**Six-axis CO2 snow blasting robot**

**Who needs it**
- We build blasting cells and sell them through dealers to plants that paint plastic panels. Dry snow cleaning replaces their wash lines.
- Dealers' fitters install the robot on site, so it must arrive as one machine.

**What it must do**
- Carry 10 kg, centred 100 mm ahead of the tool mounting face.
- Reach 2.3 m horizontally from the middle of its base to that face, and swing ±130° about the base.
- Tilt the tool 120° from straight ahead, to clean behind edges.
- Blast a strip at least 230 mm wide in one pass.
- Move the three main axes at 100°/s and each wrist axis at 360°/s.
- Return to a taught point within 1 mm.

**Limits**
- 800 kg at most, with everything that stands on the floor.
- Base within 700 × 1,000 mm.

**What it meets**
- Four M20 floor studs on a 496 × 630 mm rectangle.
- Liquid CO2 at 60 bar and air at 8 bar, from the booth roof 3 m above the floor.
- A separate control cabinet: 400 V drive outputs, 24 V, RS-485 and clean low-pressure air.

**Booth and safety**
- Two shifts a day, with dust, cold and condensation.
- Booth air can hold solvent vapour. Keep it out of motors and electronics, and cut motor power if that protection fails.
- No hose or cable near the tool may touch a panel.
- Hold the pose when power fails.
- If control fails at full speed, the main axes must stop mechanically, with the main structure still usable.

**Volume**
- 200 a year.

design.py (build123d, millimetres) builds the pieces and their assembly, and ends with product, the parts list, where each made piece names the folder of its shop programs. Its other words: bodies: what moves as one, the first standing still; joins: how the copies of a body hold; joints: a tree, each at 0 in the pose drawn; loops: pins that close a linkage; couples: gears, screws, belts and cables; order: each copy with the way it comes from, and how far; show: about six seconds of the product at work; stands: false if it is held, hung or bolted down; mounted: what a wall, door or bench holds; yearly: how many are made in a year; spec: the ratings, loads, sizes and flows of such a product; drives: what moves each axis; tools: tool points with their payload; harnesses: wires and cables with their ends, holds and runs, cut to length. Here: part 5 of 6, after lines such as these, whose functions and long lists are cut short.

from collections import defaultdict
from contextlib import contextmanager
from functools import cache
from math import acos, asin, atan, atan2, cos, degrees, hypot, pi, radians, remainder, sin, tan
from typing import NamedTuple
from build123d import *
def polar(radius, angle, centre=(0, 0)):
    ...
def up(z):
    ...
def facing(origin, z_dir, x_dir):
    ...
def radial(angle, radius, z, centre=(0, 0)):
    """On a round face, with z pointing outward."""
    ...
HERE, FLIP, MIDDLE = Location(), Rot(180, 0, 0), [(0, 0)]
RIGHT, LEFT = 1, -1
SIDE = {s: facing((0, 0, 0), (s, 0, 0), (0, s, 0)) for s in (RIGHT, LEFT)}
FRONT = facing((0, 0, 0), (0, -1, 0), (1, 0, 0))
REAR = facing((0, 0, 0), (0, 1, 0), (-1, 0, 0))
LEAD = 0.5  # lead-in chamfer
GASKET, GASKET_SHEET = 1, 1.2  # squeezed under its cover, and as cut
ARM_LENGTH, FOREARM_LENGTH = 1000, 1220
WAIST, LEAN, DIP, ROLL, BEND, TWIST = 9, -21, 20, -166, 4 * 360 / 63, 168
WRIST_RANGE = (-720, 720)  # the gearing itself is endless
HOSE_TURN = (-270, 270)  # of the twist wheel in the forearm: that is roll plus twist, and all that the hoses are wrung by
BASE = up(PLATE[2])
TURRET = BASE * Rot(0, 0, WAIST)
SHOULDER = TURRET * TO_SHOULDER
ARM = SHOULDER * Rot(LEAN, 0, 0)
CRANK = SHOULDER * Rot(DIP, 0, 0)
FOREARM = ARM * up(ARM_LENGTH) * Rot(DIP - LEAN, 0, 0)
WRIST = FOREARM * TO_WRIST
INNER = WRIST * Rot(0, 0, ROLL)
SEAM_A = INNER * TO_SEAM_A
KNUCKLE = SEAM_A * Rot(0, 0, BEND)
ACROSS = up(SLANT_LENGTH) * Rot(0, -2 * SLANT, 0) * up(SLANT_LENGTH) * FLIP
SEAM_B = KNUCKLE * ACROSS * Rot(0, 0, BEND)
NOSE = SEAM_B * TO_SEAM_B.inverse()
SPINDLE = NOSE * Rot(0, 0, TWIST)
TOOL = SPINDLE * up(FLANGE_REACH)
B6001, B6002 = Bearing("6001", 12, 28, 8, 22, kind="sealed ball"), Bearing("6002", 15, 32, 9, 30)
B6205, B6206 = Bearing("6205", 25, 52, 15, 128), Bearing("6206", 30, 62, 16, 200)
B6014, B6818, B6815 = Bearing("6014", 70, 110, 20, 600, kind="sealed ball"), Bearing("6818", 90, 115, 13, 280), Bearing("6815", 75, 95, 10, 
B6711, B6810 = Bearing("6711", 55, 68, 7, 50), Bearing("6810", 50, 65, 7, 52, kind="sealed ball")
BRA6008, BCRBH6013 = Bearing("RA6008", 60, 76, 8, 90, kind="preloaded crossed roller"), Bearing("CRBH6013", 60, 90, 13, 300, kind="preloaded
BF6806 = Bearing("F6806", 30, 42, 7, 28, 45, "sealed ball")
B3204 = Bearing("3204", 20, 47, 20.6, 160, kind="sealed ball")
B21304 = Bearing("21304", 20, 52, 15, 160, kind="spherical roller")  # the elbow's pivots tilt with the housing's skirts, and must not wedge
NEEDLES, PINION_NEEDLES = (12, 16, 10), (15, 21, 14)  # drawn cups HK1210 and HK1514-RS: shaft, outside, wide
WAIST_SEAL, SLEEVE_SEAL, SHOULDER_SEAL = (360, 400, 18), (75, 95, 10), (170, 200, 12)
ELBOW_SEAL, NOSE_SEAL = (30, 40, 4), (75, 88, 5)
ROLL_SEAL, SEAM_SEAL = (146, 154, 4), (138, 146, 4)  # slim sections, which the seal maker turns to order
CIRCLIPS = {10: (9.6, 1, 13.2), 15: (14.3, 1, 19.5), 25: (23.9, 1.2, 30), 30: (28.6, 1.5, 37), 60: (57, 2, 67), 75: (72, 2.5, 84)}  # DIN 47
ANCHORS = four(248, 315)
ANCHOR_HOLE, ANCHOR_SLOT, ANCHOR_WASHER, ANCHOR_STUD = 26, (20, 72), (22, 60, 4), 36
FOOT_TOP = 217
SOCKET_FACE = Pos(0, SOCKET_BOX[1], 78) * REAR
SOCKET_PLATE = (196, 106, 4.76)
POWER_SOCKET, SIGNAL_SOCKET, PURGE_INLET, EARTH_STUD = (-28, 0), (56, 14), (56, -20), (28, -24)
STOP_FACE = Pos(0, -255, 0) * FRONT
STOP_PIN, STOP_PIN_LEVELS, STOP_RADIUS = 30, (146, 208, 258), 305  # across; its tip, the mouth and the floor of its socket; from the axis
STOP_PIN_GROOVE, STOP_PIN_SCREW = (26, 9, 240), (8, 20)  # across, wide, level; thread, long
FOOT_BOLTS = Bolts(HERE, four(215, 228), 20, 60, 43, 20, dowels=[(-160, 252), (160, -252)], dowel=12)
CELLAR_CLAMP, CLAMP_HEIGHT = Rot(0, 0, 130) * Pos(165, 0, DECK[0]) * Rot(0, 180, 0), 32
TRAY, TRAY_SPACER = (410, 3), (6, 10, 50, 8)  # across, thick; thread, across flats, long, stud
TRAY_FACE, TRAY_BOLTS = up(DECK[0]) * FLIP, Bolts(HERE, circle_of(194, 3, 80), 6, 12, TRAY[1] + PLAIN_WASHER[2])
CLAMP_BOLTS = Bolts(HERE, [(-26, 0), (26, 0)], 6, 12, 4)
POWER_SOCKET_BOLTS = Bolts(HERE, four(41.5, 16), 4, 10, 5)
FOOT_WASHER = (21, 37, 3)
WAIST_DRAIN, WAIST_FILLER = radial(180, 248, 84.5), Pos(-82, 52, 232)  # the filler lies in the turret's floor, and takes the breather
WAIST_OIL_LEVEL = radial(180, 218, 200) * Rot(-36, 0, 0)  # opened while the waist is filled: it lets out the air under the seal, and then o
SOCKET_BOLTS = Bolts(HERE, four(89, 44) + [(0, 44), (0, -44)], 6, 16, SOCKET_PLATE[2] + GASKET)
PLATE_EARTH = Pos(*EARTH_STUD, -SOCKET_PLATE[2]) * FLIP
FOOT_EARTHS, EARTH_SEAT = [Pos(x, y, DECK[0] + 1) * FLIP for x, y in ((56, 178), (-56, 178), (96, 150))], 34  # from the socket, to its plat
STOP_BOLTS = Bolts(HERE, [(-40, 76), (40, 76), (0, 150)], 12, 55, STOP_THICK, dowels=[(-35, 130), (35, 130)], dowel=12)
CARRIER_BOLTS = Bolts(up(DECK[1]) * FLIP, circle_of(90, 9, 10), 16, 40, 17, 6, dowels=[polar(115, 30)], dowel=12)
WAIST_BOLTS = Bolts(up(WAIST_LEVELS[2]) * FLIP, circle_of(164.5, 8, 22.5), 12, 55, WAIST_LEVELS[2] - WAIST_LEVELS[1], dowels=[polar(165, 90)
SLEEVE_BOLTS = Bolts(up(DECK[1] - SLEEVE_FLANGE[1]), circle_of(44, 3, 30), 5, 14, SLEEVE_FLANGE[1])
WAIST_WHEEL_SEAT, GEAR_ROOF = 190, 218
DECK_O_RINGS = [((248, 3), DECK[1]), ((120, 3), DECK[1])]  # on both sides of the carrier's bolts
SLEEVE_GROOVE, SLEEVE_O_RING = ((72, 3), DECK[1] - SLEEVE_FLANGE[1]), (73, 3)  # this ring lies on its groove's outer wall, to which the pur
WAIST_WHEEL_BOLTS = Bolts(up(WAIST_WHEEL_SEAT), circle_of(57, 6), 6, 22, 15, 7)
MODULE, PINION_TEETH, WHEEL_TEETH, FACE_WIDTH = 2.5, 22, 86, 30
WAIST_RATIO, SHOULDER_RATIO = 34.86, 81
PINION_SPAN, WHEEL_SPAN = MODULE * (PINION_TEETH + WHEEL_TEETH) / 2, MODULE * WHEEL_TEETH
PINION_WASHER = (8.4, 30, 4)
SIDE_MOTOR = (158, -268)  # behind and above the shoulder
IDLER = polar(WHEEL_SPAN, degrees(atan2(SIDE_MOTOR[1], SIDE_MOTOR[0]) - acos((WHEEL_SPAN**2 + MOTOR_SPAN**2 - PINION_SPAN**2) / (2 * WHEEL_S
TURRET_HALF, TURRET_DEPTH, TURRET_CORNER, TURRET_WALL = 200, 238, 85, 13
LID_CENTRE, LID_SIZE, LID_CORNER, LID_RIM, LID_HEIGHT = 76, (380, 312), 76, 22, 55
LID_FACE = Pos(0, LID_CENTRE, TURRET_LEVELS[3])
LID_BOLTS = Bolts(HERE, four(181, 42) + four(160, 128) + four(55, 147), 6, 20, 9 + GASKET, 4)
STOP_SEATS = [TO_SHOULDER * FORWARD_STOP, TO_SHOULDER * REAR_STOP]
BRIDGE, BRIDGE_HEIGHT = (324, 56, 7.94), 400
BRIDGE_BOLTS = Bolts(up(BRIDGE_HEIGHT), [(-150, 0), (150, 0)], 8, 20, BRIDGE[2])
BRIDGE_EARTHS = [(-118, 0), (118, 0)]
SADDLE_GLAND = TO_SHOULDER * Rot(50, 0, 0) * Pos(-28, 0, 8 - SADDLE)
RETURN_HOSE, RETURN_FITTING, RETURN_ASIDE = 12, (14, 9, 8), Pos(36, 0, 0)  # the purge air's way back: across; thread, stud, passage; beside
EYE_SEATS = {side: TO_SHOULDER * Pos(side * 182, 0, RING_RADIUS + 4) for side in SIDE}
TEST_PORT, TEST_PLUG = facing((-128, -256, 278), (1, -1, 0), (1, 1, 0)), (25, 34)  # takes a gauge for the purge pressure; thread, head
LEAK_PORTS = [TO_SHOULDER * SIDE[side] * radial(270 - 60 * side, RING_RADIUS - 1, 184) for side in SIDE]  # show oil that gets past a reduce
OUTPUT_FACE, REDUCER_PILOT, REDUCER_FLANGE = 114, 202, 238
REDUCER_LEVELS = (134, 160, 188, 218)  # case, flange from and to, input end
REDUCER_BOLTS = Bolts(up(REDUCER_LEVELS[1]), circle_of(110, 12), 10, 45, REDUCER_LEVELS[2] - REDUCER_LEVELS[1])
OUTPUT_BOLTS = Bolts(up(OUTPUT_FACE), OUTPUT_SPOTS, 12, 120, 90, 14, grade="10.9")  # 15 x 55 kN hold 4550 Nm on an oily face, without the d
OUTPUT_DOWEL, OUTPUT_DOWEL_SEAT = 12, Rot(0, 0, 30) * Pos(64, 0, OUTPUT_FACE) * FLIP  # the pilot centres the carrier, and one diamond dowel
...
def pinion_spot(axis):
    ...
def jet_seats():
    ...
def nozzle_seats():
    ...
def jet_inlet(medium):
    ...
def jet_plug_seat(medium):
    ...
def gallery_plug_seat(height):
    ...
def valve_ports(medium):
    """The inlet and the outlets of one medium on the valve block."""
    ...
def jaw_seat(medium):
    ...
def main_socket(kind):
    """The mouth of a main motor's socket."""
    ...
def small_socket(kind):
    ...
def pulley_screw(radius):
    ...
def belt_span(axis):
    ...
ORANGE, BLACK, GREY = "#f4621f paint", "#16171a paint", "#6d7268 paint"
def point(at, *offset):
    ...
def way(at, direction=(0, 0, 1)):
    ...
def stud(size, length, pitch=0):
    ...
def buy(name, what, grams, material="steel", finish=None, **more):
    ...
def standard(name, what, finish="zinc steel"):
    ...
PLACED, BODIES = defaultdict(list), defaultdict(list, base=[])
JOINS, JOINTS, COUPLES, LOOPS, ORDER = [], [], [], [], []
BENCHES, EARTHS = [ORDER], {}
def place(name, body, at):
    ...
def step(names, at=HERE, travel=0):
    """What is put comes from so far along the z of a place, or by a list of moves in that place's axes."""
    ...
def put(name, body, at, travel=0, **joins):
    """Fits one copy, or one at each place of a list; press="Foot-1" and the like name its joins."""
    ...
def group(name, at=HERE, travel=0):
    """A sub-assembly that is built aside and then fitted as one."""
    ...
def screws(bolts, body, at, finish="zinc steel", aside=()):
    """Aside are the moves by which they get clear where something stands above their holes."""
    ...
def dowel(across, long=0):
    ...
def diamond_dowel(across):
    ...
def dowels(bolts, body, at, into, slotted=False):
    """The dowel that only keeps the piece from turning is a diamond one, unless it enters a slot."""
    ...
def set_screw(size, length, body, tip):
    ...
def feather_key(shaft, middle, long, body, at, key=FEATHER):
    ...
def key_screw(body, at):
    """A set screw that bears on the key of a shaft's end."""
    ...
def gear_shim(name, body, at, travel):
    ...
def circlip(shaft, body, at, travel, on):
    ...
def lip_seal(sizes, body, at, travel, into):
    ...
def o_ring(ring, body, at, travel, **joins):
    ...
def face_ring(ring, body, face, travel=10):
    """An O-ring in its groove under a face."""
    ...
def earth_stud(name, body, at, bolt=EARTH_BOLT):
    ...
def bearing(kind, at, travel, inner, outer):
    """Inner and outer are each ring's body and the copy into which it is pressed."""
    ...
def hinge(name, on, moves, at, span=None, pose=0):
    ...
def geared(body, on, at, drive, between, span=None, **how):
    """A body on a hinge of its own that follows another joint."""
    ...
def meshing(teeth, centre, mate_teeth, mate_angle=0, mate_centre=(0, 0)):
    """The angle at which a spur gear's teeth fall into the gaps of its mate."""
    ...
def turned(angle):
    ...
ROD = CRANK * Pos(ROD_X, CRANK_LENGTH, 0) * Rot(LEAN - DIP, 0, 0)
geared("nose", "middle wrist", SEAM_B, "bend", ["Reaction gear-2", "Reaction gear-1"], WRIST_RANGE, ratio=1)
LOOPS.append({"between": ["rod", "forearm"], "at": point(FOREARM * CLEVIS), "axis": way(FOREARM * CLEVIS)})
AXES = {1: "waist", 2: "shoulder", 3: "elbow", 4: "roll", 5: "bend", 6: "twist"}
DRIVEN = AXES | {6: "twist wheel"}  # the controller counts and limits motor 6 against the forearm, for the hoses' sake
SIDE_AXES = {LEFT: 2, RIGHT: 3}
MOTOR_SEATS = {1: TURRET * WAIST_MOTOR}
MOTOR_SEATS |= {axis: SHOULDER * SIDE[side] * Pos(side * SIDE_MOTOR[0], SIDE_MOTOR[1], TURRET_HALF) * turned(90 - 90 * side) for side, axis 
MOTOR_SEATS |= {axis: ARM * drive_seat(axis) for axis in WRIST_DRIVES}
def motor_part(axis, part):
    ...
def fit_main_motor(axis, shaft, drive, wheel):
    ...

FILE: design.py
def fit_waist():
    foot = put("Foot", "base", BASE)
    for ring, level in DECK_O_RINGS:
        face_ring(ring, "base", BASE * up(level), 150)
    face_ring(SLEEVE_O_RING, "base", BASE * SLEEVE_BOLTS.face, 150)
    put("Cable sleeve", "base", BASE, 160)
    screws(SLEEVE_BOLTS, "base", BASE)
    lip_seal(WAIST_SEAL, "base", BASE * up(FOOT_TOP) * FLIP, -60, foot)
    with group("turret", TURRET, 200):
        turret = put("Turret", "turret", TURRET)
        lip_seal(SLEEVE_SEAL, "turret", TURRET * up(GEAR_ROOF + B6818.width + 2 + SLEEVE_SEAL[2]) * FLIP, 100, turret)
        bearing(B6818, TURRET * up(GEAR_ROOF), -90, ("waist gear", "Waist centre gear-1"), ("turret", turret))
        dowels(WAIST_BOLTS, "turret", TURRET, turret)
        with group("waist reducer", TURRET, -90):
            case, carrier, gear = place("Waist reducer case", "turret", TURRET), place("Waist reducer carrier", "base", BASE), place("Waist centre gear", "waist gear", TURRET)
            step([case, carrier, gear])
            wheel = put("Waist wheel", "waist gear", TURRET, 50)
            screws(WAIST_WHEEL_BOLTS, "waist gear", TURRET)
            dowels(CARRIER_BOLTS, "base", BASE, carrier)
        screws(WAIST_BOLTS, "turret", TURRET)
        put("Stop pin", "turret", TURRET * Pos(0, STOP_RADIUS), -60)
        set_screw(*STOP_PIN_SCREW, "turret", TURRET * radial(90, STOP_RADIUS + STOP_PIN_GROOVE[0] / 2, STOP_PIN_GROOVE[2]))
        for seat in LEAK_PORTS:
            put("Small plug", "turret", TURRET * seat, 15)
        put("Test plug", "turret", TURRET * TEST_PORT, 15)
    screws(CARRIER_BOLTS, "base", BASE)
    geared("waist gear", "turret", TURRET, "waist", [gear, carrier], ratio=-WAIST_RATIO, unit=True)
    for seat in (WAIST_DRAIN, WAIST_OIL_LEVEL):
        put("Small plug", "base", BASE * seat, 25)
    put("Breather", "turret", TURRET * WAIST_FILLER, 270)
    fit_main_motor(1, MOTOR_SEATS[1] * turned(-meshing(PINION_TEETH, (0, PINION_SPAN), WHEEL_TEETH)), "waist gear", wheel)
    put("Cable bridge", "turret", TURRET * up(BRIDGE_HEIGHT), 100)
    screws(BRIDGE_BOLTS, "turret", TURRET)
    put("Turret gland", "turret", TURRET * up(BRIDGE_HEIGHT + BRIDGE[2]), 12)
    for name, seat, angle in zip(("turret out", "turret in"), places(BRIDGE_EARTHS, TURRET * up(BRIDGE_HEIGHT + BRIDGE[2])), (90, -90)):
        earth_stud(name, "turret", seat * turned(angle))
    dowels(STOP_BOLTS, "base", BASE * STOP_FACE, foot)
    put("Stop block", "base", BASE * STOP_FACE, 60)
    screws(STOP_BOLTS, "base", BASE * STOP_FACE)
    for seat in stop_buffer_seats():
        put("Waist buffer", "base", BASE * STOP_FACE * seat, 16)


def fit_link_pin(body, clevis, into):
    put("Link pin", body, clevis, 90, press=into)
    put("Pinion washer", body, clevis * up(PIN_PAD[1] - PINION_WASHER[2]), [(0, 0, -8), (0, -80, 0), (200, 0, 0)])
    screws(PIN_BOLT, body, clevis, aside=[(0, 80, 0), (200, 0, 0)])


def fit_output_ring(side, body):
    face_ring(OUTPUT_O_RING, body, SHOULDER * SIDE[side] * up(OUTPUT_FACE))


def fit_crank():
    crank, clevis = put("Crank", "crank", CRANK), CRANK * CLEVIS
    put("Waist buffer", "crank", CRANK * CRANK_BUFFER, 16)
    fit_output_ring(RIGHT, "crank")
    bearing(B6014, CRANK * SIDE[RIGHT] * up(CRANK_SIDES[0] + 1), -30, ("arm", "Vertical arm-1"), ("crank", crank))
    with group("link rod", ROD, 80):
        tube = put("Rod tube", "rod", ROD * up(ROD_SHANK))
        for body, end in (("crank", ROD * SIDE[RIGHT]), ("forearm", ROD * up(ARM_LENGTH) * SIDE[RIGHT] * turned(180))):
            eye = put("Rod eye", "rod", end, [(0, -20, 0)], weld=tube)
            bearing(B3204, end * up(-B3204.width / 2), 30, (body, None), ("rod", eye))
            for side in (HERE, FLIP):
                put("Pin spacer", body, end * side, 15, press=f"Bearing {B3204.name} inner ring-{len(PLACED['Rod eye'])}")
    fit_link_pin("crank", clevis, crank)


def fit_wrist_motor(axis):
    seat, motor, rotor = ARM * drive_seat(axis), MOTOR_SEATS[axis], f"{AXES[axis]} rotor"
    with group(f"{AXES[axis]} motor", ARM, DRIVE_WAYS_OUT[axis]):
        step([place("Wrist rotor", rotor, motor)] + [place(name, "arm", motor) for name in ("Wrist stator", "Wrist brake", "Wrist resolver")])
        put(f"Pulley {SMALL_SHAFT}", rotor, motor * up(BRACKET_SETBACK), 30)
        set_screw(4, 6, rotor, motor * up(BRACKET_SETBACK) * pulley_screw(SMALL_SHAFT / 2 + SMALL_KEY[1] - 0.3))
        put("Low motor bracket", "arm", seat, 90)
        screws(SMALL_BOLTS, "arm", seat)
    put(standard("Washer M6", "ISO7089 M6"), "arm", places(BRACKET_SPOTS, seat * bracket_bolts(axis).face * up(BRACKET_THICK)), BRACKET_WAY_OUT)
    screws(bracket_bolts(axis), "arm", seat, aside=BRACKET_WAY_OUT)


def fit_side_drive(side):
    axis, cheek = SIDE_AXES[side], SHOULDER * SIDE[side]
    output, joint = ("arm", "shoulder") if side == LEFT else ("crank", "crank")
    hand, shaft, idler = "Left" if side == LEFT else "Right", f"{AXES[axis]} input", f"{AXES[axis]} idler"
    along_x = HERE if side == RIGHT else FLIP
    motor_spot, idler_spot = handed([SIDE_MOTOR, IDLER], side)
    idler_angle = meshing(WHEEL_TEETH, idler_spot, WHEEL_TEETH)
    pin, carried = cheek * Pos(*idler_spot), (ARM if side == LEFT else CRANK) * SIDE[side]
    ring = standard("Reducer O-ring", "ORING {}x{}".format(*O_RING), "black rubber")
    with group(f"{AXES[axis]} reducer", cheek, 110):  # dowel and bearing are pressed on at the bench, and slide into the hub
        unit = [place("Side reducer input", shaft, cheek), place("Side reducer carrier", output, carried), place("Side reducer case", "turret", cheek)]
        step(unit)
        put(diamond_dowel(OUTPUT_DOWEL), output, carried * OUTPUT_DOWEL_SEAT * up(-OUTPUT_DOWEL), 2 * OUTPUT_DOWEL, press=unit[1])
        bearing(B6002, cheek * up(OUTPUT_FACE - B6002.width), -20, (shaft, unit[0]), (output, None))
        put(ring, "turret", cheek * up(O_RING_LEVELS[0]), -50, press=unit[2])
    screws(REDUCER_BOLTS, "turret", cheek)
    screws(OUTPUT_BOLTS, output, carried)
    put(ring, "turret", cheek * up(O_RING_LEVELS[1]), 130, press=unit[2])
    geared(shaft, "turret", cheek * along_x, joint, unit[:2], ratio=SHOULDER_RATIO, unit=True)
    geared(idler, "turret", pin * along_x, shaft, [f"Idler wheel-{axis - 1}", f"Input wheel-{axis - 1}"], ratio=-1)
    with group(f"{AXES[axis]} gear case", cheek, 210):
        case = put(f"{hand} gear case", "turret", cheek)
        dowels(CASE_BOLTS, "turret", cheek, case)
        dowels(cover_bolts(side), "turret", cheek, case)
        with group(f"{AXES[axis]} idler", cheek, 110):
            wheel = put("Idler wheel", idler, pin * turned(idler_angle))
            rings = ("turret", None), (idler, wheel)
            bearing(B6206, pin * up(GEAR_PLANE), -20, *rings)
            put(buy("Idler shim", "shim ring DIN 988 30x42x2", 10), "turret", pin * up(GEAR_PLANE + B6206.width), 30)
            bearing(B6206, pin * up(GEAR_PLANE + B6206.width + IDLER_SHIM[2]), 20, *rings)
            put("Idler pin", "turret", pin, 50)
        screws(IDLER_BOLT, "turret", pin)
        fit_main_motor(axis, cheek * Pos(*motor_spot, TURRET_HALF) * turned(meshing(PINION_TEETH, motor_spot, WHEEL_TEETH, idler_angle, idler_spot)), idler, wheel)
    for behind, way_out in ((False, [(-400 * side, 60, 0)]), (True, [(55 * side, -55, 0), (600 * side, 0, 0)])):
        screws(CASE_BOLTS._replace(spots=[(x, y) for x, y in CASE_BOLTS.spots if (side * x > 100) == behind]), "turret", cheek, ORANGE, way_out)
    put("Input wheel", shaft, cheek, 120)
    circlip(INPUT_SHAFT, shaft, cheek * up(GEAR_PLANE + FACE_WIDTH + 10), 80, unit[0])
    put("Gear gasket", "turret", cheek * up(CASE_LEVELS[3]) * (HERE if side == RIGHT else up(GASKET) * Rot(0, 180, 0)), 30 * side)
    bearing(B6205, cheek * up(CASE_LEVELS[3] + GASKET), 20, (shaft, unit[0]), ("turret", None))  # warmed, and slipped on to its shoulder
    put(f"{hand} gear cover", "turret", cheek, 40)
    screws(cover_bolts(side), "turret", cheek, ORANGE)
    put("Oil plug", "turret", places(handed(OIL_PLUGS, side), cheek * up(CASE_LEVELS[4])), 15)
    put("Small plug", "turret", cheek * case_vent(side), 20)


def fit_shoulder():
    put("Arm gland", "turret", TURRET * SADDLE_GLAND, 12)
    put("Return fitting", "turret", TURRET * SADDLE_GLAND * RETURN_ASIDE, 12)
    for side in SIDE:
        lip_seal(SHOULDER_SEAL, "turret", SHOULDER * SIDE[side] * up(REDUCER_LEVELS[0] - 1 - SHOULDER_SEAL[2]), 90, "Turret-1")
    with group("arm", SHOULDER, [(0, -400, 120)]):
        put("Vertical arm", "arm", ARM)
        put("Arm gland", "arm", ARM * ARM_GLAND, 12)
        put("Return fitting", "arm", ARM * ARM_GLAND * RETURN_ASIDE, 12)
        put("Buffer", "arm", ARM * ARM_BUFFER, 16)
        fit_output_ring(LEFT, "arm")
        for axis in WRIST_DRIVES:
            fit_wrist_motor(axis)
        earth_stud("arm", "arm", ARM * ARM_EARTH * turned(90), ARM_EARTH_BOLT)
        put("Purge diffuser", "arm", ARM * DIFFUSER_SEAT, 15)
        with group("crank", ARM * SIDE[RIGHT], 120):
            fit_crank()
    for side in SIDE_AXES:
        fit_side_drive(side)
    put("Elbow buffer", "crank", CRANK * OPEN_BUFFER, [(0, 0, 16), (0, -300, 110)])  # it covers a screw of the gear case
    for seat in STOP_SEATS:
        put("Shoulder buffer", "turret", TURRET * seat, 16)
    put("Lifting eye", "turret", TURRET * EYE_SEATS[LEFT], 30)
    put("Zero plate", "arm", ARM * ZERO_FACE, 20)
    screws(ZERO_BOLTS, "arm", ARM * ZERO_FACE)


INPUT_ANGLE = 90  # keys, set screws and the mitre wheel's pin face upward
WHEEL_ANGLES = {4: ROLL, 5: ROLL + BEND - 40, 6: ROLL + TWIST}  # the cross pins lie before the adapter's access holes


def shaft_angle(axis):
    """Of the angles at which a pinion meshes, the one that turns the screws of its shaft's rear clamp downward."""
    return remainder(meshing(SPUR_PINION, pinion_spot(axis), SPUR_WHEELS[axis][0], WHEEL_ANGLES[axis]), 360 / SPUR_PINION)


def bevel_wheel_seat(axis):
    aside, side = SHAFTS[axis]
    return FOREARM * facing((aside, 0, 0), (-side, 0, 0), (0, 0, 1))


def pulley_line(axis):
    """Along the elbow's axis from its middle toward a train's pulley."""
    return FOREARM * facing((0, 0, 0), (WRIST_DRIVES[axis][0], 0, 0), (0, 0, 1))


def shaft_line(axis, angle=0):
    return FOREARM * Pos(SHAFTS[axis][0], 0, 0) * FRONT * turned(angle)


def planetary_seat(axis):
    return shaft_line(axis, INPUT_ANGLE) * up(planetary_face(axis))


def fit_input_shaft(axis):
    body, line = f"{AXES[axis]} input", shaft_line(axis, INPUT_ANGLE)
    put("Bevel pinion", body, line * FLIP, [(0, 0, -5), (80, 0, 0)])
    with group(body, line, 80):
        shaft = put("Long input shaft" if MOUNT_OF[axis] == FAR else "Short input shaft", body, line)
        for start, travel in zip(INPUT_BEARINGS, (-40, 105)):
            bearing(B6001, line * up(start), travel, (body, shaft), ("forearm", "Elbow gearbox-1"))
        for middle in (PINION_KEY, planetary_face(axis) + PLANETARY_KEY):
            feather_key(KEYED_END, middle, LONG_KEY, body, line)
    key_screw(body, line * up(BEVEL_SCREW))


def fit_reducers(mount, onto):
    seat, axes = FOREARM * RETAINER_FACE * up(mount * MOUNT[2]), [axis for axis in SHAFTS if MOUNT_OF[axis] == mount]
    name = "Far reducer mount" if mount == FAR else "Near reducer mount"
    dowels(MOUNT_BOLTS[mount], "forearm", seat, onto)
    with group(name.lower(), seat, 100):
        channel = put(name, "forearm", seat)
        for axis in axes:
            face, output, body = planetary_seat(axis), shaft_line(axis, shaft_angle(axis)) * up(planetary_face(axis)), f"{AXES[axis]} shaft"
            moving = [place("Planetary input", f"{AXES[axis]} input", face), place("Planetary output", body, output)]
            step(moving + [place("Planetary case", "forearm", face)], face, -95)
            screws(PLANETARY_BOLTS, "forearm", face)
            if mount == NEAR:
                put("Stub shaft", body, output, 30, press=moving[1])
                set_screw(4, 6, body, output * key_seat(PLANETARY_SHAFT, OUTPUT_KEY, SHAFT_FEATHER))
            feather_key(PLANETARY_SHAFT, OUTPUT_KEY + (FAR - mount) * MOUNT[2], SHAFT_KEY, body, output, SHAFT_FEATHER)
    screws(MOUNT_BOLTS[mount], "forearm", seat)
    for axis in axes:
        key_screw(f"{AXES[axis]} input", planetary_seat(axis) * up(PLANETARY_SCREW))
    return channel


def reducer_number(axis):
    return sorted(SHAFTS, key=MOUNT_OF.get).index(axis) + 1


def fit_drive_shaft(axis):
    """A cardan shaft with its inner yokes in one plane, clamped on its pinion at the bench."""
    body, line = f"{AXES[axis]} shaft", shaft_line(axis, shaft_angle(axis))
    shafts = "Stub shaft-1" if MOUNT_OF[axis] == NEAR else f"Planetary output-{reducer_number(axis)}", f"{AXES[axis].title()} pinion-1"
    seats = [line * seat for seat in hub_seats()]
    with group(body, line, -40):
        tube = put("Shaft tube", body, line)
        hubs = [put("Shaft hub", body, seat, -30, weld=tube) for seat in seats]
        for seat, hub, shaft in zip(seats, hubs, shafts):
            joint = [place(name, body, seat) for name in ("Clamp yoke", "Joint cross", "Pinned yoke")]
            step(joint, seat, -30)
            JOINS.extend([[joint[0], shaft, "clamp"], [joint[2], hub, "press"]])
            put(dowel(*JOINT_PIN), body, seat * joint_pin_seat(), 30, press=hub)
    screws(JOINT_BOLTS, body, seats[1], "blackened steel")


def fit_elbow_gearbox():
    """The box is built up between the fork's cheeks, where its sleeves pass through the seals."""
    with group("elbow gearbox", ARM, 200):
        box = put("Elbow gearbox", "forearm", FOREARM)
        dowels(BOX_BOLTS, "forearm", FOREARM, box)
        for number, axis in enumerate((4, 5), 1):
            bearing(BF6806, pulley_line(axis) * up(SHAFT_PITCH + BEVEL_LEVELS[1]), [(0, 0, -12), (80, 0, 0)], (f"{AXES[axis]} pulley", f"Pulley sleeve-{number}"), ("forearm", box))
    for axis in (4, 5):
        body, line = f"{AXES[axis]} pulley", pulley_line(axis)
        with group(f"{AXES[axis]} sleeve", line, [(0, 0, -32), (80, 0, 0)]):
            sleeve = put("Pulley sleeve", body, line)
            for start in (SHAFT_PITCH + BEVEL_LEVELS[1] - 1, pulley_seat(axis)[2] - NEEDLES[2]):
                put("Needle bearing", body, line * up(start), 30, press=sleeve)
        lip_seal(ELBOW_SEAL, "arm", line * up(FORK_GAP + 0.5), 60, "Vertical arm-1")
    body, line = "twist pulley", pulley_line(6)
    for name in ("Long thrust sleeve", "Bevel wheel", "Short thrust sleeve"):
        put(name, body, line, [(80, 0, 0)])
    shaft = put("Cross shaft", body, line, 210)
    put(dowel(WHEEL_PIN, WHEEL_HUB), body, line * radial(0, -WHEEL_HUB / 2, -BEVEL_SCREW), 70, press=shaft)
    for axis in SHAFTS:
        fit_input_shaft(axis)
    put("Gearbox gasket", "forearm", FOREARM * BOX_LID_BOLTS.face, 20)
    put("Gearbox lid", "forearm", FOREARM * BOX_LID_BOLTS.face * up(GASKET), 20)
    screws(BOX_LID_BOLTS, "forearm", FOREARM)
    put("Bearing retainer", "forearm", FOREARM * RETAINER_FACE, 100)
    screws(RETAINER_BOLTS, "forearm", FOREARM * RETAINER_FACE)
    fit_reducers(FAR, fit_reducers(NEAR, box))


def fit_belts():
    """Through the ports in the fork's cheeks, which the cups of the elbow's bearings then close."""
    for axis, (side, behind, height, belt) in WRIST_DRIVES.items():
        body, line, shaft, (start, clip, _) = f"{AXES[axis]} pulley", pulley_line(axis), SLEEVE_END if SHAFTS[axis][0] else KEYED_END, pulley_seat(axis)
        feather_key(shaft, start + 0.5 + SHORT_KEY / 2, SHORT_KEY, body, line)
        put(f"Pulley {shaft}", body, line * up(belt), 50)
        circlip(shaft, body, line * up(clip) * turned(180), 50, f"Pulley sleeve-{axis - 3}" if SHAFTS[axis][0] else "Cross shaft-1")
        span = belt_span(axis)
        length = BELT_PITCH * round(2 * span.length / BELT_PITCH + sum(PULLEY_TEETH) / 2)
        name = buy(f"{AXES[axis].title()} belt", f"timing belt HTD {length}-5M-9", 45, "rubber", "black rubber")
        seat = ARM * Pos(side * belt, behind, height) * SIDE[RIGHT] * turned(degrees(atan2(span.Y, span.X)))
        ORDER.append({"put": [place(name, "arm", seat)], "in_place": "threaded"})  # led up through the fork's cheek, and slipped over its pulleys
    for number, side in enumerate(SIDE, 1):
        cheek = ARM * up(ARM_LENGTH) * SIDE[side]
        with group(f"bearing cup {number}", cheek, 30):
            cup = put("Bearing cup", "arm", cheek)
            o_ring(CUP_O_RING, "arm", cheek * up(CUP_O_RING_AT), -15, press=cup)
            bearing(B21304, cheek * up(ELBOW_BEARING), 20, ("forearm", f"Elbow pivot-{number}"), ("arm", cup))
            put("Grease ring", "arm", cheek * up(CUP_LEVELS[2]), 10, press=cup)
        screws(CUP_BOLTS, "arm", cheek)

def fit_elbow():
    fit_elbow_gearbox()
    fit_belts()
    put("Elbow housing", "forearm", FOREARM, 220)
    screws(BOX_BOLTS, "forearm", FOREARM)
    for side in SIDE:
        with group(f"pivot {side}", FOREARM * SIDE[side], 40):
            put("Elbow pivot", "forearm", FOREARM * SIDE[side])
            put(buy("Pivot shim", f"laminated shim ring 20x28, {SHIM_PACK} thick in leaves of 0.025, peeled to fit", 1), "forearm", FOREARM * SIDE[side] * up(CUP_LEVELS[2]), -20)
        screws(PIVOT_BOLTS, "forearm", FOREARM * SIDE[side], ORANGE)
    fit_link_pin("forearm", FOREARM * CLEVIS, "Elbow housing-1")
    put("Cap gasket", "forearm", FOREARM * CAP_FACE, 30)
    put("Elbow cap", "forearm", FOREARM * CAP_FACE, 30)
    screws(CAP_BOLTS, "forearm", FOREARM * CAP_FACE, ORANGE)
    dowels(FOREARM_BOLTS, "forearm", FOREARM, "Elbow housing-1")
    with group("forearm", FOREARM * FRONT, 780):
        forearm = put("Forearm", "forearm", FOREARM)
        step([place("Guide hanger", "forearm", FOREARM * HANGER_SEAT)], FOREARM, [(0, 0, -6), (0, -320, 0)])
        screws(HANGER_BOLT, "forearm", FOREARM * HANGER_SEAT, ORANGE)
        with group("hose guide", FOREARM * INLET, -GUIDE_ENDS[1] - 20):
            put("Hose guide", "forearm", FOREARM * INLET, 40, press=put("Inlet grommet", "forearm", FOREARM * INLET, press=forearm))
    screws(FOREARM_BOLTS, "forearm", FOREARM)


def fit_relay(body, gear, seam, housing):
    gear_shim("Relay shim", housing[0], seam * up(RELAY_BEARING - SHIM), 40)
    with group(body, seam, 70):
        relay = put("Relay gear", body, gear)
        put("Wear sleeve", body, gear, 65, press=relay)
        bearing(BRA6008, seam * up(RELAY_BEARING), -40, (body, relay), housing)
        gear_shim("Relay clip shim", body, gear * up(RELAY_BEARING - SHIM), -40)
        circlip(TWIST_TUBE, body, gear * up(RELAY_BEARING - SHIM - CIRCLIPS[TWIST_TUBE][1]), -40, relay)
    gear_shim("Relay shim", housing[0], seam * up(RELAY_BEARING + BRA6008.width), 40)
    clip = buy("Bore circlip 76", "internal spiral circlip for a bore of 76", 18, "spring steel", "blackened steel", flexible=True)
    put(clip, housing[0], seam * up(RELAY_BEARING + BRA6008.width + SHIM), 40, snap=housing[1])


def fit_seam_bearing(body, seam, knuckle):
    put("Reaction gear", body, seam, -60)
    gear_shim("Reaction shim", body, seam * up(SEAM_LEVELS[3]), -30)
    step([place("Roller inner ring", body, seam), place("Roller outer ring", "middle wrist", knuckle)], seam, -30)
    screws(OUTER_RING_BOLTS, "middle wrist", knuckle)
    lip_seal(SEAM_SEAL, "middle wrist", knuckle * up(SEAM_LEVELS[2]) * FLIP, 20, "Middle housing-1")  # home against the bearing, with its lip in the middle of the land


def fit_knuckle():
    housing = put("Middle housing", "middle wrist", KNUCKLE)
    dowels(SHELF_BOLTS, "middle wrist", KNUCKLE, housing)
    with group("bend gear", KNUCKLE, -80):
        fit_relay("inner relay", SEAM_A * turned(TWIST), KNUCKLE, ("middle wrist", put("Bend gear", "middle wrist", KNUCKLE)))
    screws(SHELF_BOLTS, "middle wrist", KNUCKLE)
    fit_seam_bearing("inner wrist", SEAM_A, KNUCKLE)
    put("Inner seam ring", "inner wrist", SEAM_A, -30)
    screws(INNER_RING_BOLTS, "inner wrist", SEAM_A)
    fit_seam_bearing("nose", SEAM_B, KNUCKLE * ACROSS)
    with group("outer seam ring", SEAM_B, -80):
        fit_relay("outer relay", SEAM_B * turned(-TWIST), SEAM_B, ("nose", put("Outer seam ring", "nose", SEAM_B)))
    screws(INNER_RING_BOLTS, "nose", SEAM_B)


def fit_nose():
    housing = put("Nose housing", "nose", NOSE)
    put("Grease nipple", "nose", NOSE * NIPPLES["Nose housing"], 15)
    bearing(BCRBH6013, NOSE * up(NOSE_LEVELS[0]), 30, ("tool", "Spindle-1"), ("nose", housing))
    ring = put("Nose ring", "nose", NOSE, 10)
    screws(NOSE_BOLTS, "nose", NOSE)
    lip_seal(NOSE_SEAL, "nose", NOSE * up(NOSE_LEVELS[2]) * FLIP, -10, ring)
    gear_shim("Spindle shim", "tool", SPINDLE * up(NOSE_LEVELS[0] + BCRBH6013.width), 20)
    spindle = put("Spindle", "tool", SPINDLE, 80)
    gear_shim("Spindle shim", "tool", SPINDLE * up(NOSE_LEVELS[0] - SHIM), -90)
    circlip(TWIST_TUBE, "tool", SPINDLE * up(NOSE_LEVELS[0] - SHIM - CIRCLIPS[TWIST_TUBE][1]), -90, spindle)
    put("Hose grip", "tool", SPINDLE * up(NOSE_LEVELS[3] - HOSE_GRIP[1]), 40, press=spindle)
    dowels(FLANGE_BOLTS, "tool", SPINDLE, spindle)
    flange = put("Tool flange", "tool", SPINDLE, 10)
    screws(FLANGE_BOLTS, "tool", SPINDLE)
    dowels(TOOL_BOLTS, "tool", TOOL, flange)


def fit_inner_wrist():
    housing, tube = put("Inner housing", "inner wrist", INNER), WRIST * turned(WHEEL_ANGLES[5])
    put("Grease nipple", "inner wrist", INNER * NIPPLES["Inner housing"], 15)
    lip_seal(ROLL_SEAL, "inner wrist", WRIST * up(ADAPTER_LEVELS[3] + 1.5), -20, housing)
    for start in (BEND_BEARINGS + B6815.width, BEND_BEARINGS):
        bearing(B6815, WRIST * up(start), -40, ("bend tube", "Bend tube-1"), ("inner wrist", housing))
    with group("nested tubes", WRIST, 200):
        outer = put("Bend tube", "bend tube", tube)
        circlip(B6815.bore, "bend tube", tube * up(BEND_BEARINGS + 2 * B6815.width + SHIM), -100, outer)
        gear_shim("Bend shim", "bend tube", tube * up(BEND_BEARINGS + 2 * B6815.width), -100)
        for kind, start, travel in ((B6810, SPUR_WHEELS[5][1], -15), (B6711, TUBE_HEAD - B6711.width, 30)):
            bearing(kind, WRIST * up(start), travel, ("twist tube", "Twist tube-1"), ("bend tube", outer))
        gear_shim("Twist shim", "twist tube", WRIST * up(TUBE_HEAD), 30)
        put("Twist tube", "twist tube", WRIST * turned(WHEEL_ANGLES[6]), 180)
    gear_shim("Bend shim", "bend tube", tube * up(BEND_BEARINGS - SHIM), -110)
    circlip(B6815.bore, "bend tube", tube * up(BEND_BEARINGS - SHIM - CIRCLIPS[B6815.bore][1]), -110, outer)


def fit_wrist_gearing():
    with group("wrist adapter", WRIST, -110):
        adapter = put("Wrist adapter", "forearm", WRIST)
        dowels(ROLL_RING_BOLTS, "forearm", WRIST * ROLL_SEAT, adapter)
        dowels(CARRIER_SCREWS, "forearm", WRIST, adapter)
        put("Needle bearing", "forearm", places(map(pinion_spot, LONG_PINIONS), WRIST * up(PINION_RELIEF[1])), -85, press=adapter)
        put("Roll wheel", "inner wrist", INNER, 50)
        step([place("Roller inner ring", "inner wrist", INNER * turned(ROLL_CLOCKING) * ROLL_SEAT), place("Roller outer ring", "forearm", WRIST * ROLL_SEAT)], WRIST, 20)
        screws(ROLL_RING_BOLTS, "forearm", WRIST * ROLL_SEAT)
        gear_shim("Roll wheel shim", "inner wrist", INNER * up(BEND_BEARINGS - SHIM), 20)
    screws(ROLL_BOLTS, "inner wrist", INNER)
    gear_shim("Twist wheel shim", "twist tube", WRIST * up(SPUR_WHEELS[5][1] - SHIM), -60)
    for axis, (level, hub) in CROSS_PINS.items():
        body, seat = f"{AXES[axis]} wheel", WRIST * turned(WHEEL_ANGLES[axis])
        wheel = put(body.capitalize(), body, seat, -60)
        for angle in (0, 180):
            put(dowel(CROSS_PIN), body, seat * radial(angle, hub / 2 - 2 * CROSS_PIN, level), 60, press=wheel)
        for angle in (0, 180):
            put("Access plug", "forearm", WRIST * radial(angle, ADAPTER_BORE / 2 + 1, level), 20, press=adapter)
        hinge(body, "forearm", body, seat * up(level), HOSE_TURN if body in DRIVEN.values() else None)
        pin = seat * radial(0, hub / 2 - 8, level)
        LOOPS.append({"between": [body, f"{AXES[axis]} tube"], "at": point(pin), "axis": way(pin)})
    bearing(B6810, WRIST * up(ADAPTER_LEVELS[0] - B6810.width), -20, ("twist tube", "Twist tube-1"), ("forearm", None))  # its outer ring floats in the carrier
    with group("pinion carrier", WRIST, -90):
        carrier = put("Pinion carrier", "forearm", WRIST)
        put("Liner bush", "forearm", WRIST * up(ADAPTER_LEVELS[0] - CARRIER_WALL), 30, press=carrier)
        for axis in SHAFTS:
            body, name, seat = f"{AXES[axis]} shaft", f"{AXES[axis].title()} pinion", WRIST * Pos(*pinion_spot(axis)) * turned(shaft_angle(axis))
            for depth in (CARRIER_THICK, PINION_NEEDLES[2] + LEAD):
                put("Pinion bearing", "forearm", seat * up(ADAPTER_LEVELS[0] - depth), depth + 5, press=carrier)
            circlip(PINION_NEEDLES[0], body, seat * up(PINION_CLIP), -35, put(name, body, seat, 80))
            feather_key(PLANETARY_SHAFT, TAIL_KEY, SHAFT_KEY, body, seat, SHAFT_FEATHER)
    screws(CARRIER_SCREWS, "forearm", WRIST)


def fit_wrist():
    with group("wrist", WRIST, 940):
        fit_knuckle()
        with group("nose", SEAM_B, -30):
            fit_nose()
        screws(SEAM_BOLTS, "nose", SEAM_B)
        with group("inner wrist", SEAM_A, -30):
            fit_inner_wrist()
        screws(SEAM_BOLTS, "inner wrist", SEAM_A)
        fit_wrist_gearing()
        for axis in SHAFTS:
            fit_drive_shaft(axis)
    for bolts in TIP_BOLTS:  # their holes also take the grease gun for the spur gears
        screws(bolts, "forearm", WRIST)
    for axis in SHAFTS:  # the rear joints come out under the open elbow housing, where they are led onto their shafts in plain view
        screws(JOINT_BOLTS, f"{AXES[axis]} shaft", shaft_line(axis, shaft_angle(axis)) * hub_seats()[0], "blackened steel", [(0, 0, 110), (300, 0, 0)])
    mount = FOREARM * RETAINER_FACE * up(MOUNT[2])
    put("Shaft guard", "forearm", mount * GUARD_FACE, [(0, 0, 5), (200, 0, 0)])
    screws(GUARD_BOLTS, "forearm", mount)


def gear_wrist():
    """The three trains from the wrist's axes back to their motors."""
    geared("bend tube", "inner wrist", WRIST, "bend", ["Bend tube-1", "Bend gear-1"], WRIST_RANGE, ratio=1)
    hinge("twist tube", "inner wrist", "twist tube", WRIST)
    geared("inner relay", "inner wrist", SEAM_A, "twist tube", ["Relay gear-1", "Twist tube-1"], WRIST_RANGE, ratio=1)
    geared("outer relay", "nose", SEAM_B, "inner relay", ["Relay gear-2", "Relay gear-1"], WRIST_RANGE, ratio=-1)
    COUPLES.append({"follows": "twist", "drive": "outer relay", "between": ["Spindle-1", "Relay gear-2"], "ratio": -1})
    for axis, (aside, side) in SHAFTS.items():
        name, number = AXES[axis], axis - 3
        upper, wheel = (f"Pulley {SLEEVE_END}-{number}", f"Pulley sleeve-{number}") if aside else (f"Pulley {KEYED_END}-1", "Bevel wheel-1")
        unit = reducer_number(axis)
        geared(f"{name} shaft", "forearm", shaft_line(axis), f"{name} wheel" if axis in CROSS_PINS else name,
               [f"{name.title()} pinion-1", f"{name.title()} wheel-1"], ratio=-SPUR_WHEELS[axis][0] / SPUR_PINION)
        geared(f"{name} input", "forearm", shaft_line(axis), f"{name} shaft", [f"Planetary input-{unit}", f"Planetary output-{unit}"], ratio=PLANETARY_RATIO, unit=True)
        geared(f"{name} pulley", "forearm", bevel_wheel_seat(axis), f"{name} input", [wheel, f"Bevel pinion-{number}"], ratio=1)
        geared(f"{name} rotor", "arm", MOTOR_SEATS[axis], f"{name} pulley", [f"Pulley {SMALL_SHAFT}-{number}", upper], belt=f"{name.title()} belt-1")


def fittings(hose, medium, body, seats, kind="Fitting"):
    thread, pitch, long, _ = PORTS[hose]
    what = f"{'elbow' if kind != 'Fitting' else 'straight'} hose fitting M{thread}x{pitch} for {hose} mm, {16 if medium == 'air' else 100} bar"
    put(buy(f"{kind} {hose}", what, round(hose * thread / 7), "brass", "nickel" if kind == "Fitting" else "black plastic", threads=stud(thread, long, pitch)), body, seats, 10)


def jet_fitting(number, medium):
    return "Fitting" if (number, medium) == (1, "air") else "Angled fitting"


def fit_jet_bar():
    with group("tool holder", TOOL, 20):
        put("Tool plate", "tool", TOOL)
        put("Tool beam", "tool", TOOL, 20)
        screws(BEAM_BOLTS, "tool", TOOL)
    screws(TOOL_BOLTS, "tool", TOOL)
    with group("distributor", TOOL, 70):
        put("Distributor", "tool", TOOL)
        for medium, height, inlets, outlets in GALLERIES:
            plug = DISTRIBUTOR_PLUGS[medium]
            set_screw(*plug, "tool", TOOL * gallery_plug_seat(height) * up(-plug[1]))
            fittings(ARM_HOSES[medium], medium, "tool", [TOOL * Pos(x, height, DISTRIBUTOR[3]) * FLIP for x in inlets])
            fittings(JET_HOSES[medium], medium, "tool", [TOOL * Pos(x, height, DISTRIBUTOR[4]) for x in outlets])
    screws(DISTRIBUTOR_BOLTS, "tool", TOOL)
    put("Bar cheek", "tool", TOOL * CHEEK_FACE, 40)
    screws(CHEEK_BOLTS, "tool", TOOL)
    for number, seat in enumerate(jet_seats(), 1):
        jet = TOOL * seat
        with group(f"jet {number}", jet * SIDE[LEFT], 60):
            put("Jet block", "tool", jet)
            for nozzle in nozzle_seats():
                step([place("Nozzle", "tool", jet * nozzle), place("Nozzle O-ring", "tool", jet * nozzle * up(-STEM_GROOVE[0]))], jet * nozzle, 22)
            for medium, hose in JET_HOSES.items():
                set_screw(*GALLERY_PLUG, "tool", jet * jet_plug_seat(medium) * up(-GALLERY_PLUG[1]))
                fittings(hose, medium, "tool", jet * jet_inlet(medium), kind=jet_fitting(number, medium))
        screws(JET_BOLTS, "tool", jet)


def fit_valves():
    seat = ARM * BLOCK_SEAT
    put("Hose plate", "arm", seat * up(-HOSE_PLATE_THICK), 30)
    for names, height, bolts in ((["Valve block"], VALVE_HEIGHT, VALVE_BOLTS), (["Supply clamp", "Clamp cap"], LOWER_CLAMP_HEIGHT, LOWER_CLAMP_BOLTS), (["Hose comb"], UPPER_CLAMP_HEIGHT, UPPER_CLAMP_BOLTS)):
        for name in names:
            put(name, "arm", seat * Pos(0, height), 30)
        screws(bolts, "arm", seat * Pos(0, height))
    valves = seat * Pos(0, VALVE_HEIGHT)
    for medium, (behind, _) in VALVE_ROWS.items():
        inlet, outlets = valve_ports(medium)
        fittings(SUPPLY_HOSES[medium], medium, "arm", valves * inlet)
        fittings(ARM_HOSES[medium], medium, "arm", [valves * outlet for outlet in outlets])
        put("Solenoid valve", "arm", valves * Pos(behind, 0, VALVE_BLOCK[2]), 30)
        screws(SOLENOID_BOLTS, "arm", valves * Pos(behind, 0, VALVE_BLOCK[2]))
        jaw = seat * Pos(0, UPPER_CLAMP_HEIGHT) * jaw_seat(medium)
        put("Comb jaw", "arm", jaw, 10)
        screws(JAW_BOLTS, "arm", jaw)


HOOD = SHOULDER * SIDE[RIGHT]
PANEL = BASE * SOCKET_FACE * up(GASKET + SOCKET_PLATE[2])


def fit_electrics():
    put("Cable clamp", "base", BASE * CELLAR_CLAMP, 70)
    screws(CLAMP_BOLTS, "base", BASE * CELLAR_CLAMP)
    put("Tray spacer", "base", places(TRAY_BOLTS.spots, BASE * TRAY_FACE), 70)
    for name, seat in zip(("foot in", "foot strap", "foot out"), FOOT_EARTHS):
        earth_stud(name, "base", BASE * seat)
    put("Socket gasket", "base", BASE * SOCKET_FACE, 20)
    with group("socket plate", PANEL, 40):
        put("Socket plate", "base", PANEL * up(-SOCKET_PLATE[2]))
        for name, spot in (("Power socket", POWER_SOCKET), ("Signal socket", SIGNAL_SOCKET), ("Purge inlet", PURGE_INLET)):
            put(name, "base", PANEL * Pos(*spot), 15)
        screws(POWER_SOCKET_BOLTS, "base", PANEL * Pos(*POWER_SOCKET))
        earth_stud("plate", "base", PANEL * PLATE_EARTH)
    screws(SOCKET_BOLTS, "base", BASE * SOCKET_FACE)
    put("Hood plate", "turret", HOOD * up(TURRET_HALF), 150)
    screws(HOOD_PLATE_BOLTS, "turret", HOOD)
    put("Hood gland", "turret", HOOD * Pos(*HOOD_GLAND, HOOD_SEAT), 12)
    put("Standoff", "turret", places(BOARD_HOLES, HOOD * BOARD_SEAT), 10)
    put("Measuring board", "turret", HOOD * BOARD_SEAT * up(STANDOFF), 30)
    screws(BOARD_BOLTS, "turret", HOOD * BOARD_SEAT)
    for name, seat, bolts in (("Battery pack", BATTERY_SEAT, BATTERY_BOLTS), ("Purge unit", PURGE_SEAT, PURGE_BOLTS)):
        put(name, "turret", HOOD * seat, 40)
        screws(bolts, "turret", HOOD * seat)


def fit_covers():
    tray = BASE * TRAY_FACE * up(TRAY_SPACER[2])
    put("Cable tray", "base", tray, 20)
    put("Washer M6", "base", places(TRAY_BOLTS.spots, tray * up(TRAY[1])), 10)
    screws(TRAY_BOLTS, "base", tray)
    put("Hood gasket", "turret", HOOD * up(HOOD_SEAT), 140)
    put("Hood", "turret", HOOD, 140)
    screws(HOOD_BOLTS, "turret", HOOD, ORANGE)
    put("Lid gasket", "turret", TURRET * LID_FACE, 30)
    put("Turret lid", "turret", TURRET * LID_FACE, 30)
    screws(LID_BOLTS, "turret", TURRET * LID_FACE, ORANGE, [(0, 0, LID_HEIGHT), (0, 400, 0)])
    for cover, gasket, face, bolts in [("Arm cover", "Arm gasket", COVER_FACE, COVER_BOLTS)] + [("Hatch", "Hatch gasket", HATCH_FACE[side], HATCH_BOLTS) for side in SIDE]:
        put(gasket, "arm", ARM * face, 30)
        put(cover, "arm", ARM * face * up(GASKET), 30)
        screws(bolts, "arm", ARM * face)


for _stage in (fit_waist, fit_shoulder, fit_elbow, fit_wrist, gear_wrist, fit_jet_bar, fit_valves, fit_electrics, fit_covers):
    _stage()

# The finished robot is set on its plate, which the booth's four anchors hold
put("Cellar gasket", "base", BASE, -20)
with group("floor plate", BASE, -40):
    dowels(FOOT_BOLTS, "base", BASE, put("Floor plate", "base", HERE), slotted=True)
    put(standard("Anchor stud", f"ROD M20x{ANCHOR_STUD}", "steel"), "base", places(ANCHORS, up(ANCHOR_STUD)), -40)
    put(buy("Anchor washer", "washer ISO 7093 M20", 75, finish="blackened steel"), "base", places(ANCHORS, BASE), 30)
    put(standard("Anchor nut", "ISO4035 M20", "blackened steel"), "base", places(ANCHORS, BASE * up(ANCHOR_WASHER[2])), 30)
for _x, _y in FOOT_BOLTS.spots:
    with group(f"foot bolt {_x} {_y}", BASE, [(0, 0, FOOT_BOLTS.length + 5), (2 * _x, 2 * _y, 0)]):
        screws(FOOT_BOLTS._replace(spots=[(_x, _y)]), "base", BASE, "blackened steel")
        put(standard("Washer M20", "ISO7089 M20"), "base", BASE * Pos(_x, _y, FOOT_BOLTS.grip - FOOT_WASHER[2]), -FOOT_BOLTS.length)

# ---- Wiring. The cabinet with its drives, brake outputs and stop chain is left out; its cables end at the foot's sockets.
# Rails: 3 x 400 V from each drive, 6 A to a main motor and 2 A to a wrist motor; 24 V, 0.8 or 0.5 A, to each brake (all by the power socket);
# 24 V, 0.2 A, to the measuring board (by the signal socket), which excites each resolver with 4 V at 4 kHz and reads it differentially; 7.2 V from the battery to its turn counters.
# The motors' thermistors, in series, and the purge switch go through the board to the cabinet's stop chain, which opens the motor contactors.
# Earth goes from the power socket's leading PE contact to the foot, and from stud to stud on to the socket plate, the turret and the arm.
# A hose leads 100 l/min of purge air to the wrist motors, and a return hose takes it across the shoulder into the turret, at a loss of 0.015 bar. 20 l/min are bled into the foot, and rise through the cable sleeve.
# All leaves through the hood by the purge unit, whose switch wants 0.02 bar and 80 l/min, and so opens if any cover is off.
def end(on, by, at, **more):
    return {"on": on, "by": by, "at": point(at), "out": way(at), "row": way(at, (1, 0, 0)), **more}


def hold(at, by=None):
    return {"at": point(at), "along": way(at), **({"by": by} if by else {})}


def led(at, *spots):
    return [point(at, *spot) for spot in spots]


def covered(cover, *via):
    return {"via": list(via), "cover": cover}


def hose(across, start, stop, medium="air"):
    kind = f"blue PU hose {across}x{across - 2 - 3 * (across > 10)}" if medium == "air" else f"blue PA hose {across}x{across // 2}, 100 bar"
    return {"kind": kind, "d": across, "from": start, "to": stop}


def signal_cable(start, stop, nets):
    colours = ("white", "brown", "green", "yellow", "grey", "pink", "blue", "red", "black")  # DIN 47100, in twisted pairs; the last is the screen's sleeved drain wire
    return {"kind": "9x0.14 screened robot cable", "d": 5.4, "from": start, "to": stop, "cores": [[net, str(pin), str(pin), colour, 0.2] for pin, (net, colour) in enumerate(zip(nets, colours), 1)]}


CABINET_NETS = ("+24V", "GND", "RS485_A", "RS485_B", "PTC0", "PTC6", "PURGE_A", "PURGE_B", "SCREEN")
EARTH_WIRE = "2.5 mm2 flex green-yellow"


def resolver_nets(axis):
    return f"EXC{axis}", "GND", f"SIN{axis}_P", f"SIN{axis}_N", f"COS{axis}_P", f"COS{axis}_N", f"PTC{axis - 1}", f"PTC{axis}", "SCREEN"


def earth_ring(name):
    screw, face = EARTHS[name]
    return end(screw, "ring M6", face * facing((0, 0, 0), (0, -1, 0), (0, 0, 1)))

def robot_harness():
    def inside(spot):
        return PANEL * Pos(*spot, -12) * FLIP

    def board(ref):
        return {"board": "Measuring board-1", "ref": ref, "keyed": "numbered sleeves and stepped lengths"}

    grip = up(GLAND_HEIGHT / 2)
    ends = {"power": end("Socket plate-1", "heavy-duty 42", inside(POWER_SOCKET), drawn="Power socket-1", amps=10, fitted_in_place=True),
            "signal": end("Socket plate-1", "M23 12", inside(SIGNAL_SOCKET), drawn="Signal socket-1", fitted_in_place=True),
            "air": end("Purge inlet-1", "fitting", inside(PURGE_INLET)),
            "link": board("J7"), "purge": end("Purge diffuser-1", "fitting", ARM * DIFFUSER_SEAT * up(DIFFUSER[1]))}
    ends |= {name: earth_ring(name) for name in ("foot in", "foot out", "turret in", "turret out", "arm")}
    wires = [["PE", start, stop, EARTH_WIRE] for start, stop in (("power.PE", "foot in.1"), ("foot out.1", "turret in.1"), ("turret out.1", "arm.1"))]
    cables = [signal_cable("signal", "link", CABINET_NETS), hose(6, "air", "purge")]
    for axis, seat in MOTOR_SEATS.items():
        main = axis not in WRIST_DRIVES
        socket, size, amps, brake = (main_socket, "1.5 mm2", 6, 0.8) if main else (small_socket, "0.75 mm2", 2, 0.5)
        keyed = {"keyed": "numbered sleeves and stepped lengths", "fitted_in_place": True}
        ends[f"m{axis}"] = end(motor_part(axis, "brake"), "M23 6" if main else "Mini-Fit 2x3", seat * socket("power"), **keyed)
        ends[f"r{axis}"] = end(motor_part(axis, "brake" if main else "resolver"), "M17 9" if main else "Micro-Fit 2x5", seat * socket("resolver"), **keyed)
        ends[f"b{axis}"] = board(f"J{axis}")
        leads = [(f"U{axis}", size, "black", amps), (f"V{axis}", size, "brown", amps), (f"W{axis}", size, "grey", amps), ("PE", size, "green-yellow", 0),
                 (f"BRAKE{axis}", "0.5 mm2", "red", brake), (f"BRAKE{axis}_0V", "0.5 mm2", "blue", brake)]
        wires += [[net, f"power.{6 * axis - 6 + pin}", f"m{axis}.{pin}", f"{section} flex PTFE 600 V {colour}", load] for pin, (net, section, colour, load) in enumerate(leads, 1)]
        cables.append(signal_cable(f"b{axis}", f"r{axis}", resolver_nets(axis)))
    spiral = [(*polar(radius, angle), 24) for radius, angle in ((165, 170), (160, 210), (155, 250), (148, 290), (138, 330), (125, 10), (105, 50), (70, 85))]  # winds and unwinds with the waist
    holds = {"sockets": hold(BASE * Pos(0, 215, 30) * turned(-25) * FRONT), "cellar": hold(BASE * CELLAR_CLAMP * up(CLAMP_HEIGHT) * REAR, "Cable clamp-1"),
             "bridge": hold(PLACED["Turret gland"][0] * grip, "Turret gland-1"), "hood": hold(PLACED["Hood gland"][0] * grip, "Hood gland-1"),
             "saddle": hold(TURRET * SADDLE_GLAND * grip, "Arm gland-1"), "neck": hold(ARM * ARM_GLAND * grip * FLIP, "Arm gland-2")}
    runs = [["power", 135, "sockets"], ["signal", 155, "sockets"], ["air", 140, "sockets"], ["foot in", 80, "sockets"], ["foot out", 130, "sockets"], ["sockets", 145, "cellar"],
            ["bridge", 125, "turret in"], ["bridge", 190, "turret out"],
            ["neck", 425, *led(ARM, (5, 25, 258), (85, 50, 268), (105, 60, 440)), "arm"], ["neck", 410, *led(ARM, (-20, -45, 272), (0, -62, 400), (22, -35, 490)), "purge"],
            covered("braid", "cellar", 1240, *led(BASE, *spiral, (0, 0, 100), (0, 0, 250)), "bridge"),
            covered("ties", "bridge", 340, *led(TURRET, (25, 25, 490), (140, 100, 440), (165, 121, 405)), "m1"),
            covered("ties", "bridge", 340, *led(TURRET, (-25, 25, 480), (-54, 50, 420), (-54, 45, 320)), "m2"),
            covered("ties", "bridge", 310, *led(TURRET, (25, 25, 480), (54, 50, 420), (54, 40, 340)), "m3"),
            ["hood", 390, *led(TURRET, (120, 45, 440), (95, 110, 460), (130, 150, 460), (165, 152, 420)), "r1"],
            ["hood", 350, *led(TURRET, (110, 50, 420), (0, 62, 350), (-50, 40, 312)), "r2"],
            ["hood", 290, *led(TURRET, (120, 45, 420), (80, 62, 350), (58, 40, 285)), "r3"],
            covered("ties", "bridge", 315, *led(TURRET, (45, 5, 500), (100, 20, 455), (145, 25, 424)), "hood"),
            covered("ties", "bridge", 560, *led(TURRET, (-45, 10, 508), (-105, 55, 475), (-110, 65, 410), (-85, 20, 362), (-40, -55, 372)), "saddle"),
            covered("sleeve", "saddle", 405, *led(SHOULDER, (-28, -5, 0)), "neck"),  # a closed PU tube, on which the two glands seal
            covered("ties", "neck", 185, *led(ARM, (-32, -40, 268), (-38, -75, 305)), "m5"), ["neck", 210, *led(ARM, (-42, -40, 262), (-58, -85, 298)), "r5"]]
    for plug, aside, length in (("m4", -25, 400), ("r4", -12, 416), ("m6", 25, 295), ("r6", 40, 300)):
        via = ["neck", length, *led(ARM, (aside / 2 - 14, -45, 272), (aside, -58, 340), (aside / 2 + 40, -82, WRIST_DRIVES[int(plug[1])][2] - 45)), plug]
        runs.append(covered("ties", *via) if plug[0] == "m" else via)
    runs += [["hood", length, plug] for plug, length in {"link": 180, "b1": 165, "b2": 155, "b3": 145, "b4": 160, "b5": 155, "b6": 160}.items()]
    return {"name": "Robot", "after": "Purge unit-1", "ends": ends, "holds": holds, "runs": runs, "wires": wires, "cables": cables}


def return_hose():
    ends = {name: end(f"Return fitting-{number}", "fitting", seat * up(FITTING_HEIGHT)) for number, (name, seat) in enumerate(zip(("turret", "arm"), PLACED["Return fitting"]), 1)}
    return {"name": "Purge return", "after": "Purge unit-1", "ends": ends, "runs": [["turret", 400, point(SHOULDER, (ARM_GLAND * RETURN_ASIDE).position.X, -5, 0), "arm"]],
            "cables": [hose(RETURN_HOSE, "turret", "arm") | {"kind": f"black PU hose {RETURN_HOSE}x{RETURN_HOSE - 3}"}]}


def board_lead(name, unit, at, ref, nets, length):
    return {"name": name, "after": "Purge unit-1", "ends": {"unit": end(unit, "lead", at), "board": {"board": "Measuring board-1", "ref": ref}}, "runs": [["unit", length, "board"]],
            "wires": [[net, f"unit.{pin}", f"board.{pin}", f"AWG24 {colour}", 0.05] for pin, (net, colour) in enumerate(zip(nets, ("red", "black")), 1)]}


VALVES = ARM * BLOCK_SEAT * Pos(0, VALVE_HEIGHT)
MOUTH = up(FITTING_HEIGHT)


def fitting_at(name, seat, mouth=MOUTH):
    number = 1 + [point(at) for at in PLACED[name]].index(point(seat))
    return end(f"{name}-{number}", "fitting", seat * mouth)


def supply_harness():
    """Air, liquid CO2 and the valves' cables hang in a loop from the booth's roof, long enough for the whole travel of waist and shoulder."""
    roof, clamp = up(BOOTH_ROOF) * FLIP, ARM * BLOCK_SEAT * Pos(0, LOWER_CLAMP_HEIGHT, SUPPLY_OUT) * FRONT
    ends = {"booth": {"by": "open", "at": point(roof), "out": way(roof), "pitch": 2}}
    holds = {"loop": hold(ARM * facing((184, -12, 392), (0.25, -0.55, -1), (1, 0, 0.25)))}  # the conduit runs on to near the clamp
    runs = [covered("blue conduit 32", "loop", 2735, [250, -140, 830], [325, -150, 805], [440, -160, 905], [510, -165, 1105], [570, -165, 1300], [625, -165, 1460], [620, -140, 1850],
                    [400, -80, 2300], [90, -20, 2650], "booth")]
    cables = []
    for number, (medium, (behind, _)) in enumerate(VALVE_ROWS.items(), 1):
        ends[medium] = fitting_at(f"Fitting {SUPPLY_HOSES[medium]}", VALVES * valve_ports(medium)[0])
        ends[f"coil{number}"] = end(f"Solenoid valve-{number}", "lead", VALVES * Pos(behind, SOLENOID[1] / 2, VALVE_BLOCK[2] + 46) * FRONT)
        holds[f"clamp{number}"], holds[f"grip{number}"] = (hold(clamp * Pos(aside, 0), "Supply clamp-1") for aside in (behind, COIL_LEADS[medium]))
        runs += [[medium, 59, f"clamp{number}", (126, 142)[number - 1], "loop"], [f"coil{number}", 168, point(clamp, COIL_LEADS[medium], 14, -45), f"grip{number}", (125, 134)[number - 1], "loop"]]
        cables += [hose(SUPPLY_HOSES[medium], "booth", medium, medium),
                   {"kind": "2x0.5 robot cable", "d": COIL_LEAD, "from": "booth", "to": f"coil{number}",
                    "cores": [[f"VALVE{number}", str(2 * number - 1), "1", "brown", 0.35], [f"VALVE{number}_0V", str(2 * number), "2", "blue", 0.35]]}]
    return {"name": "Supply", "ends": ends, "holds": holds, "runs": runs, "cables": cables}
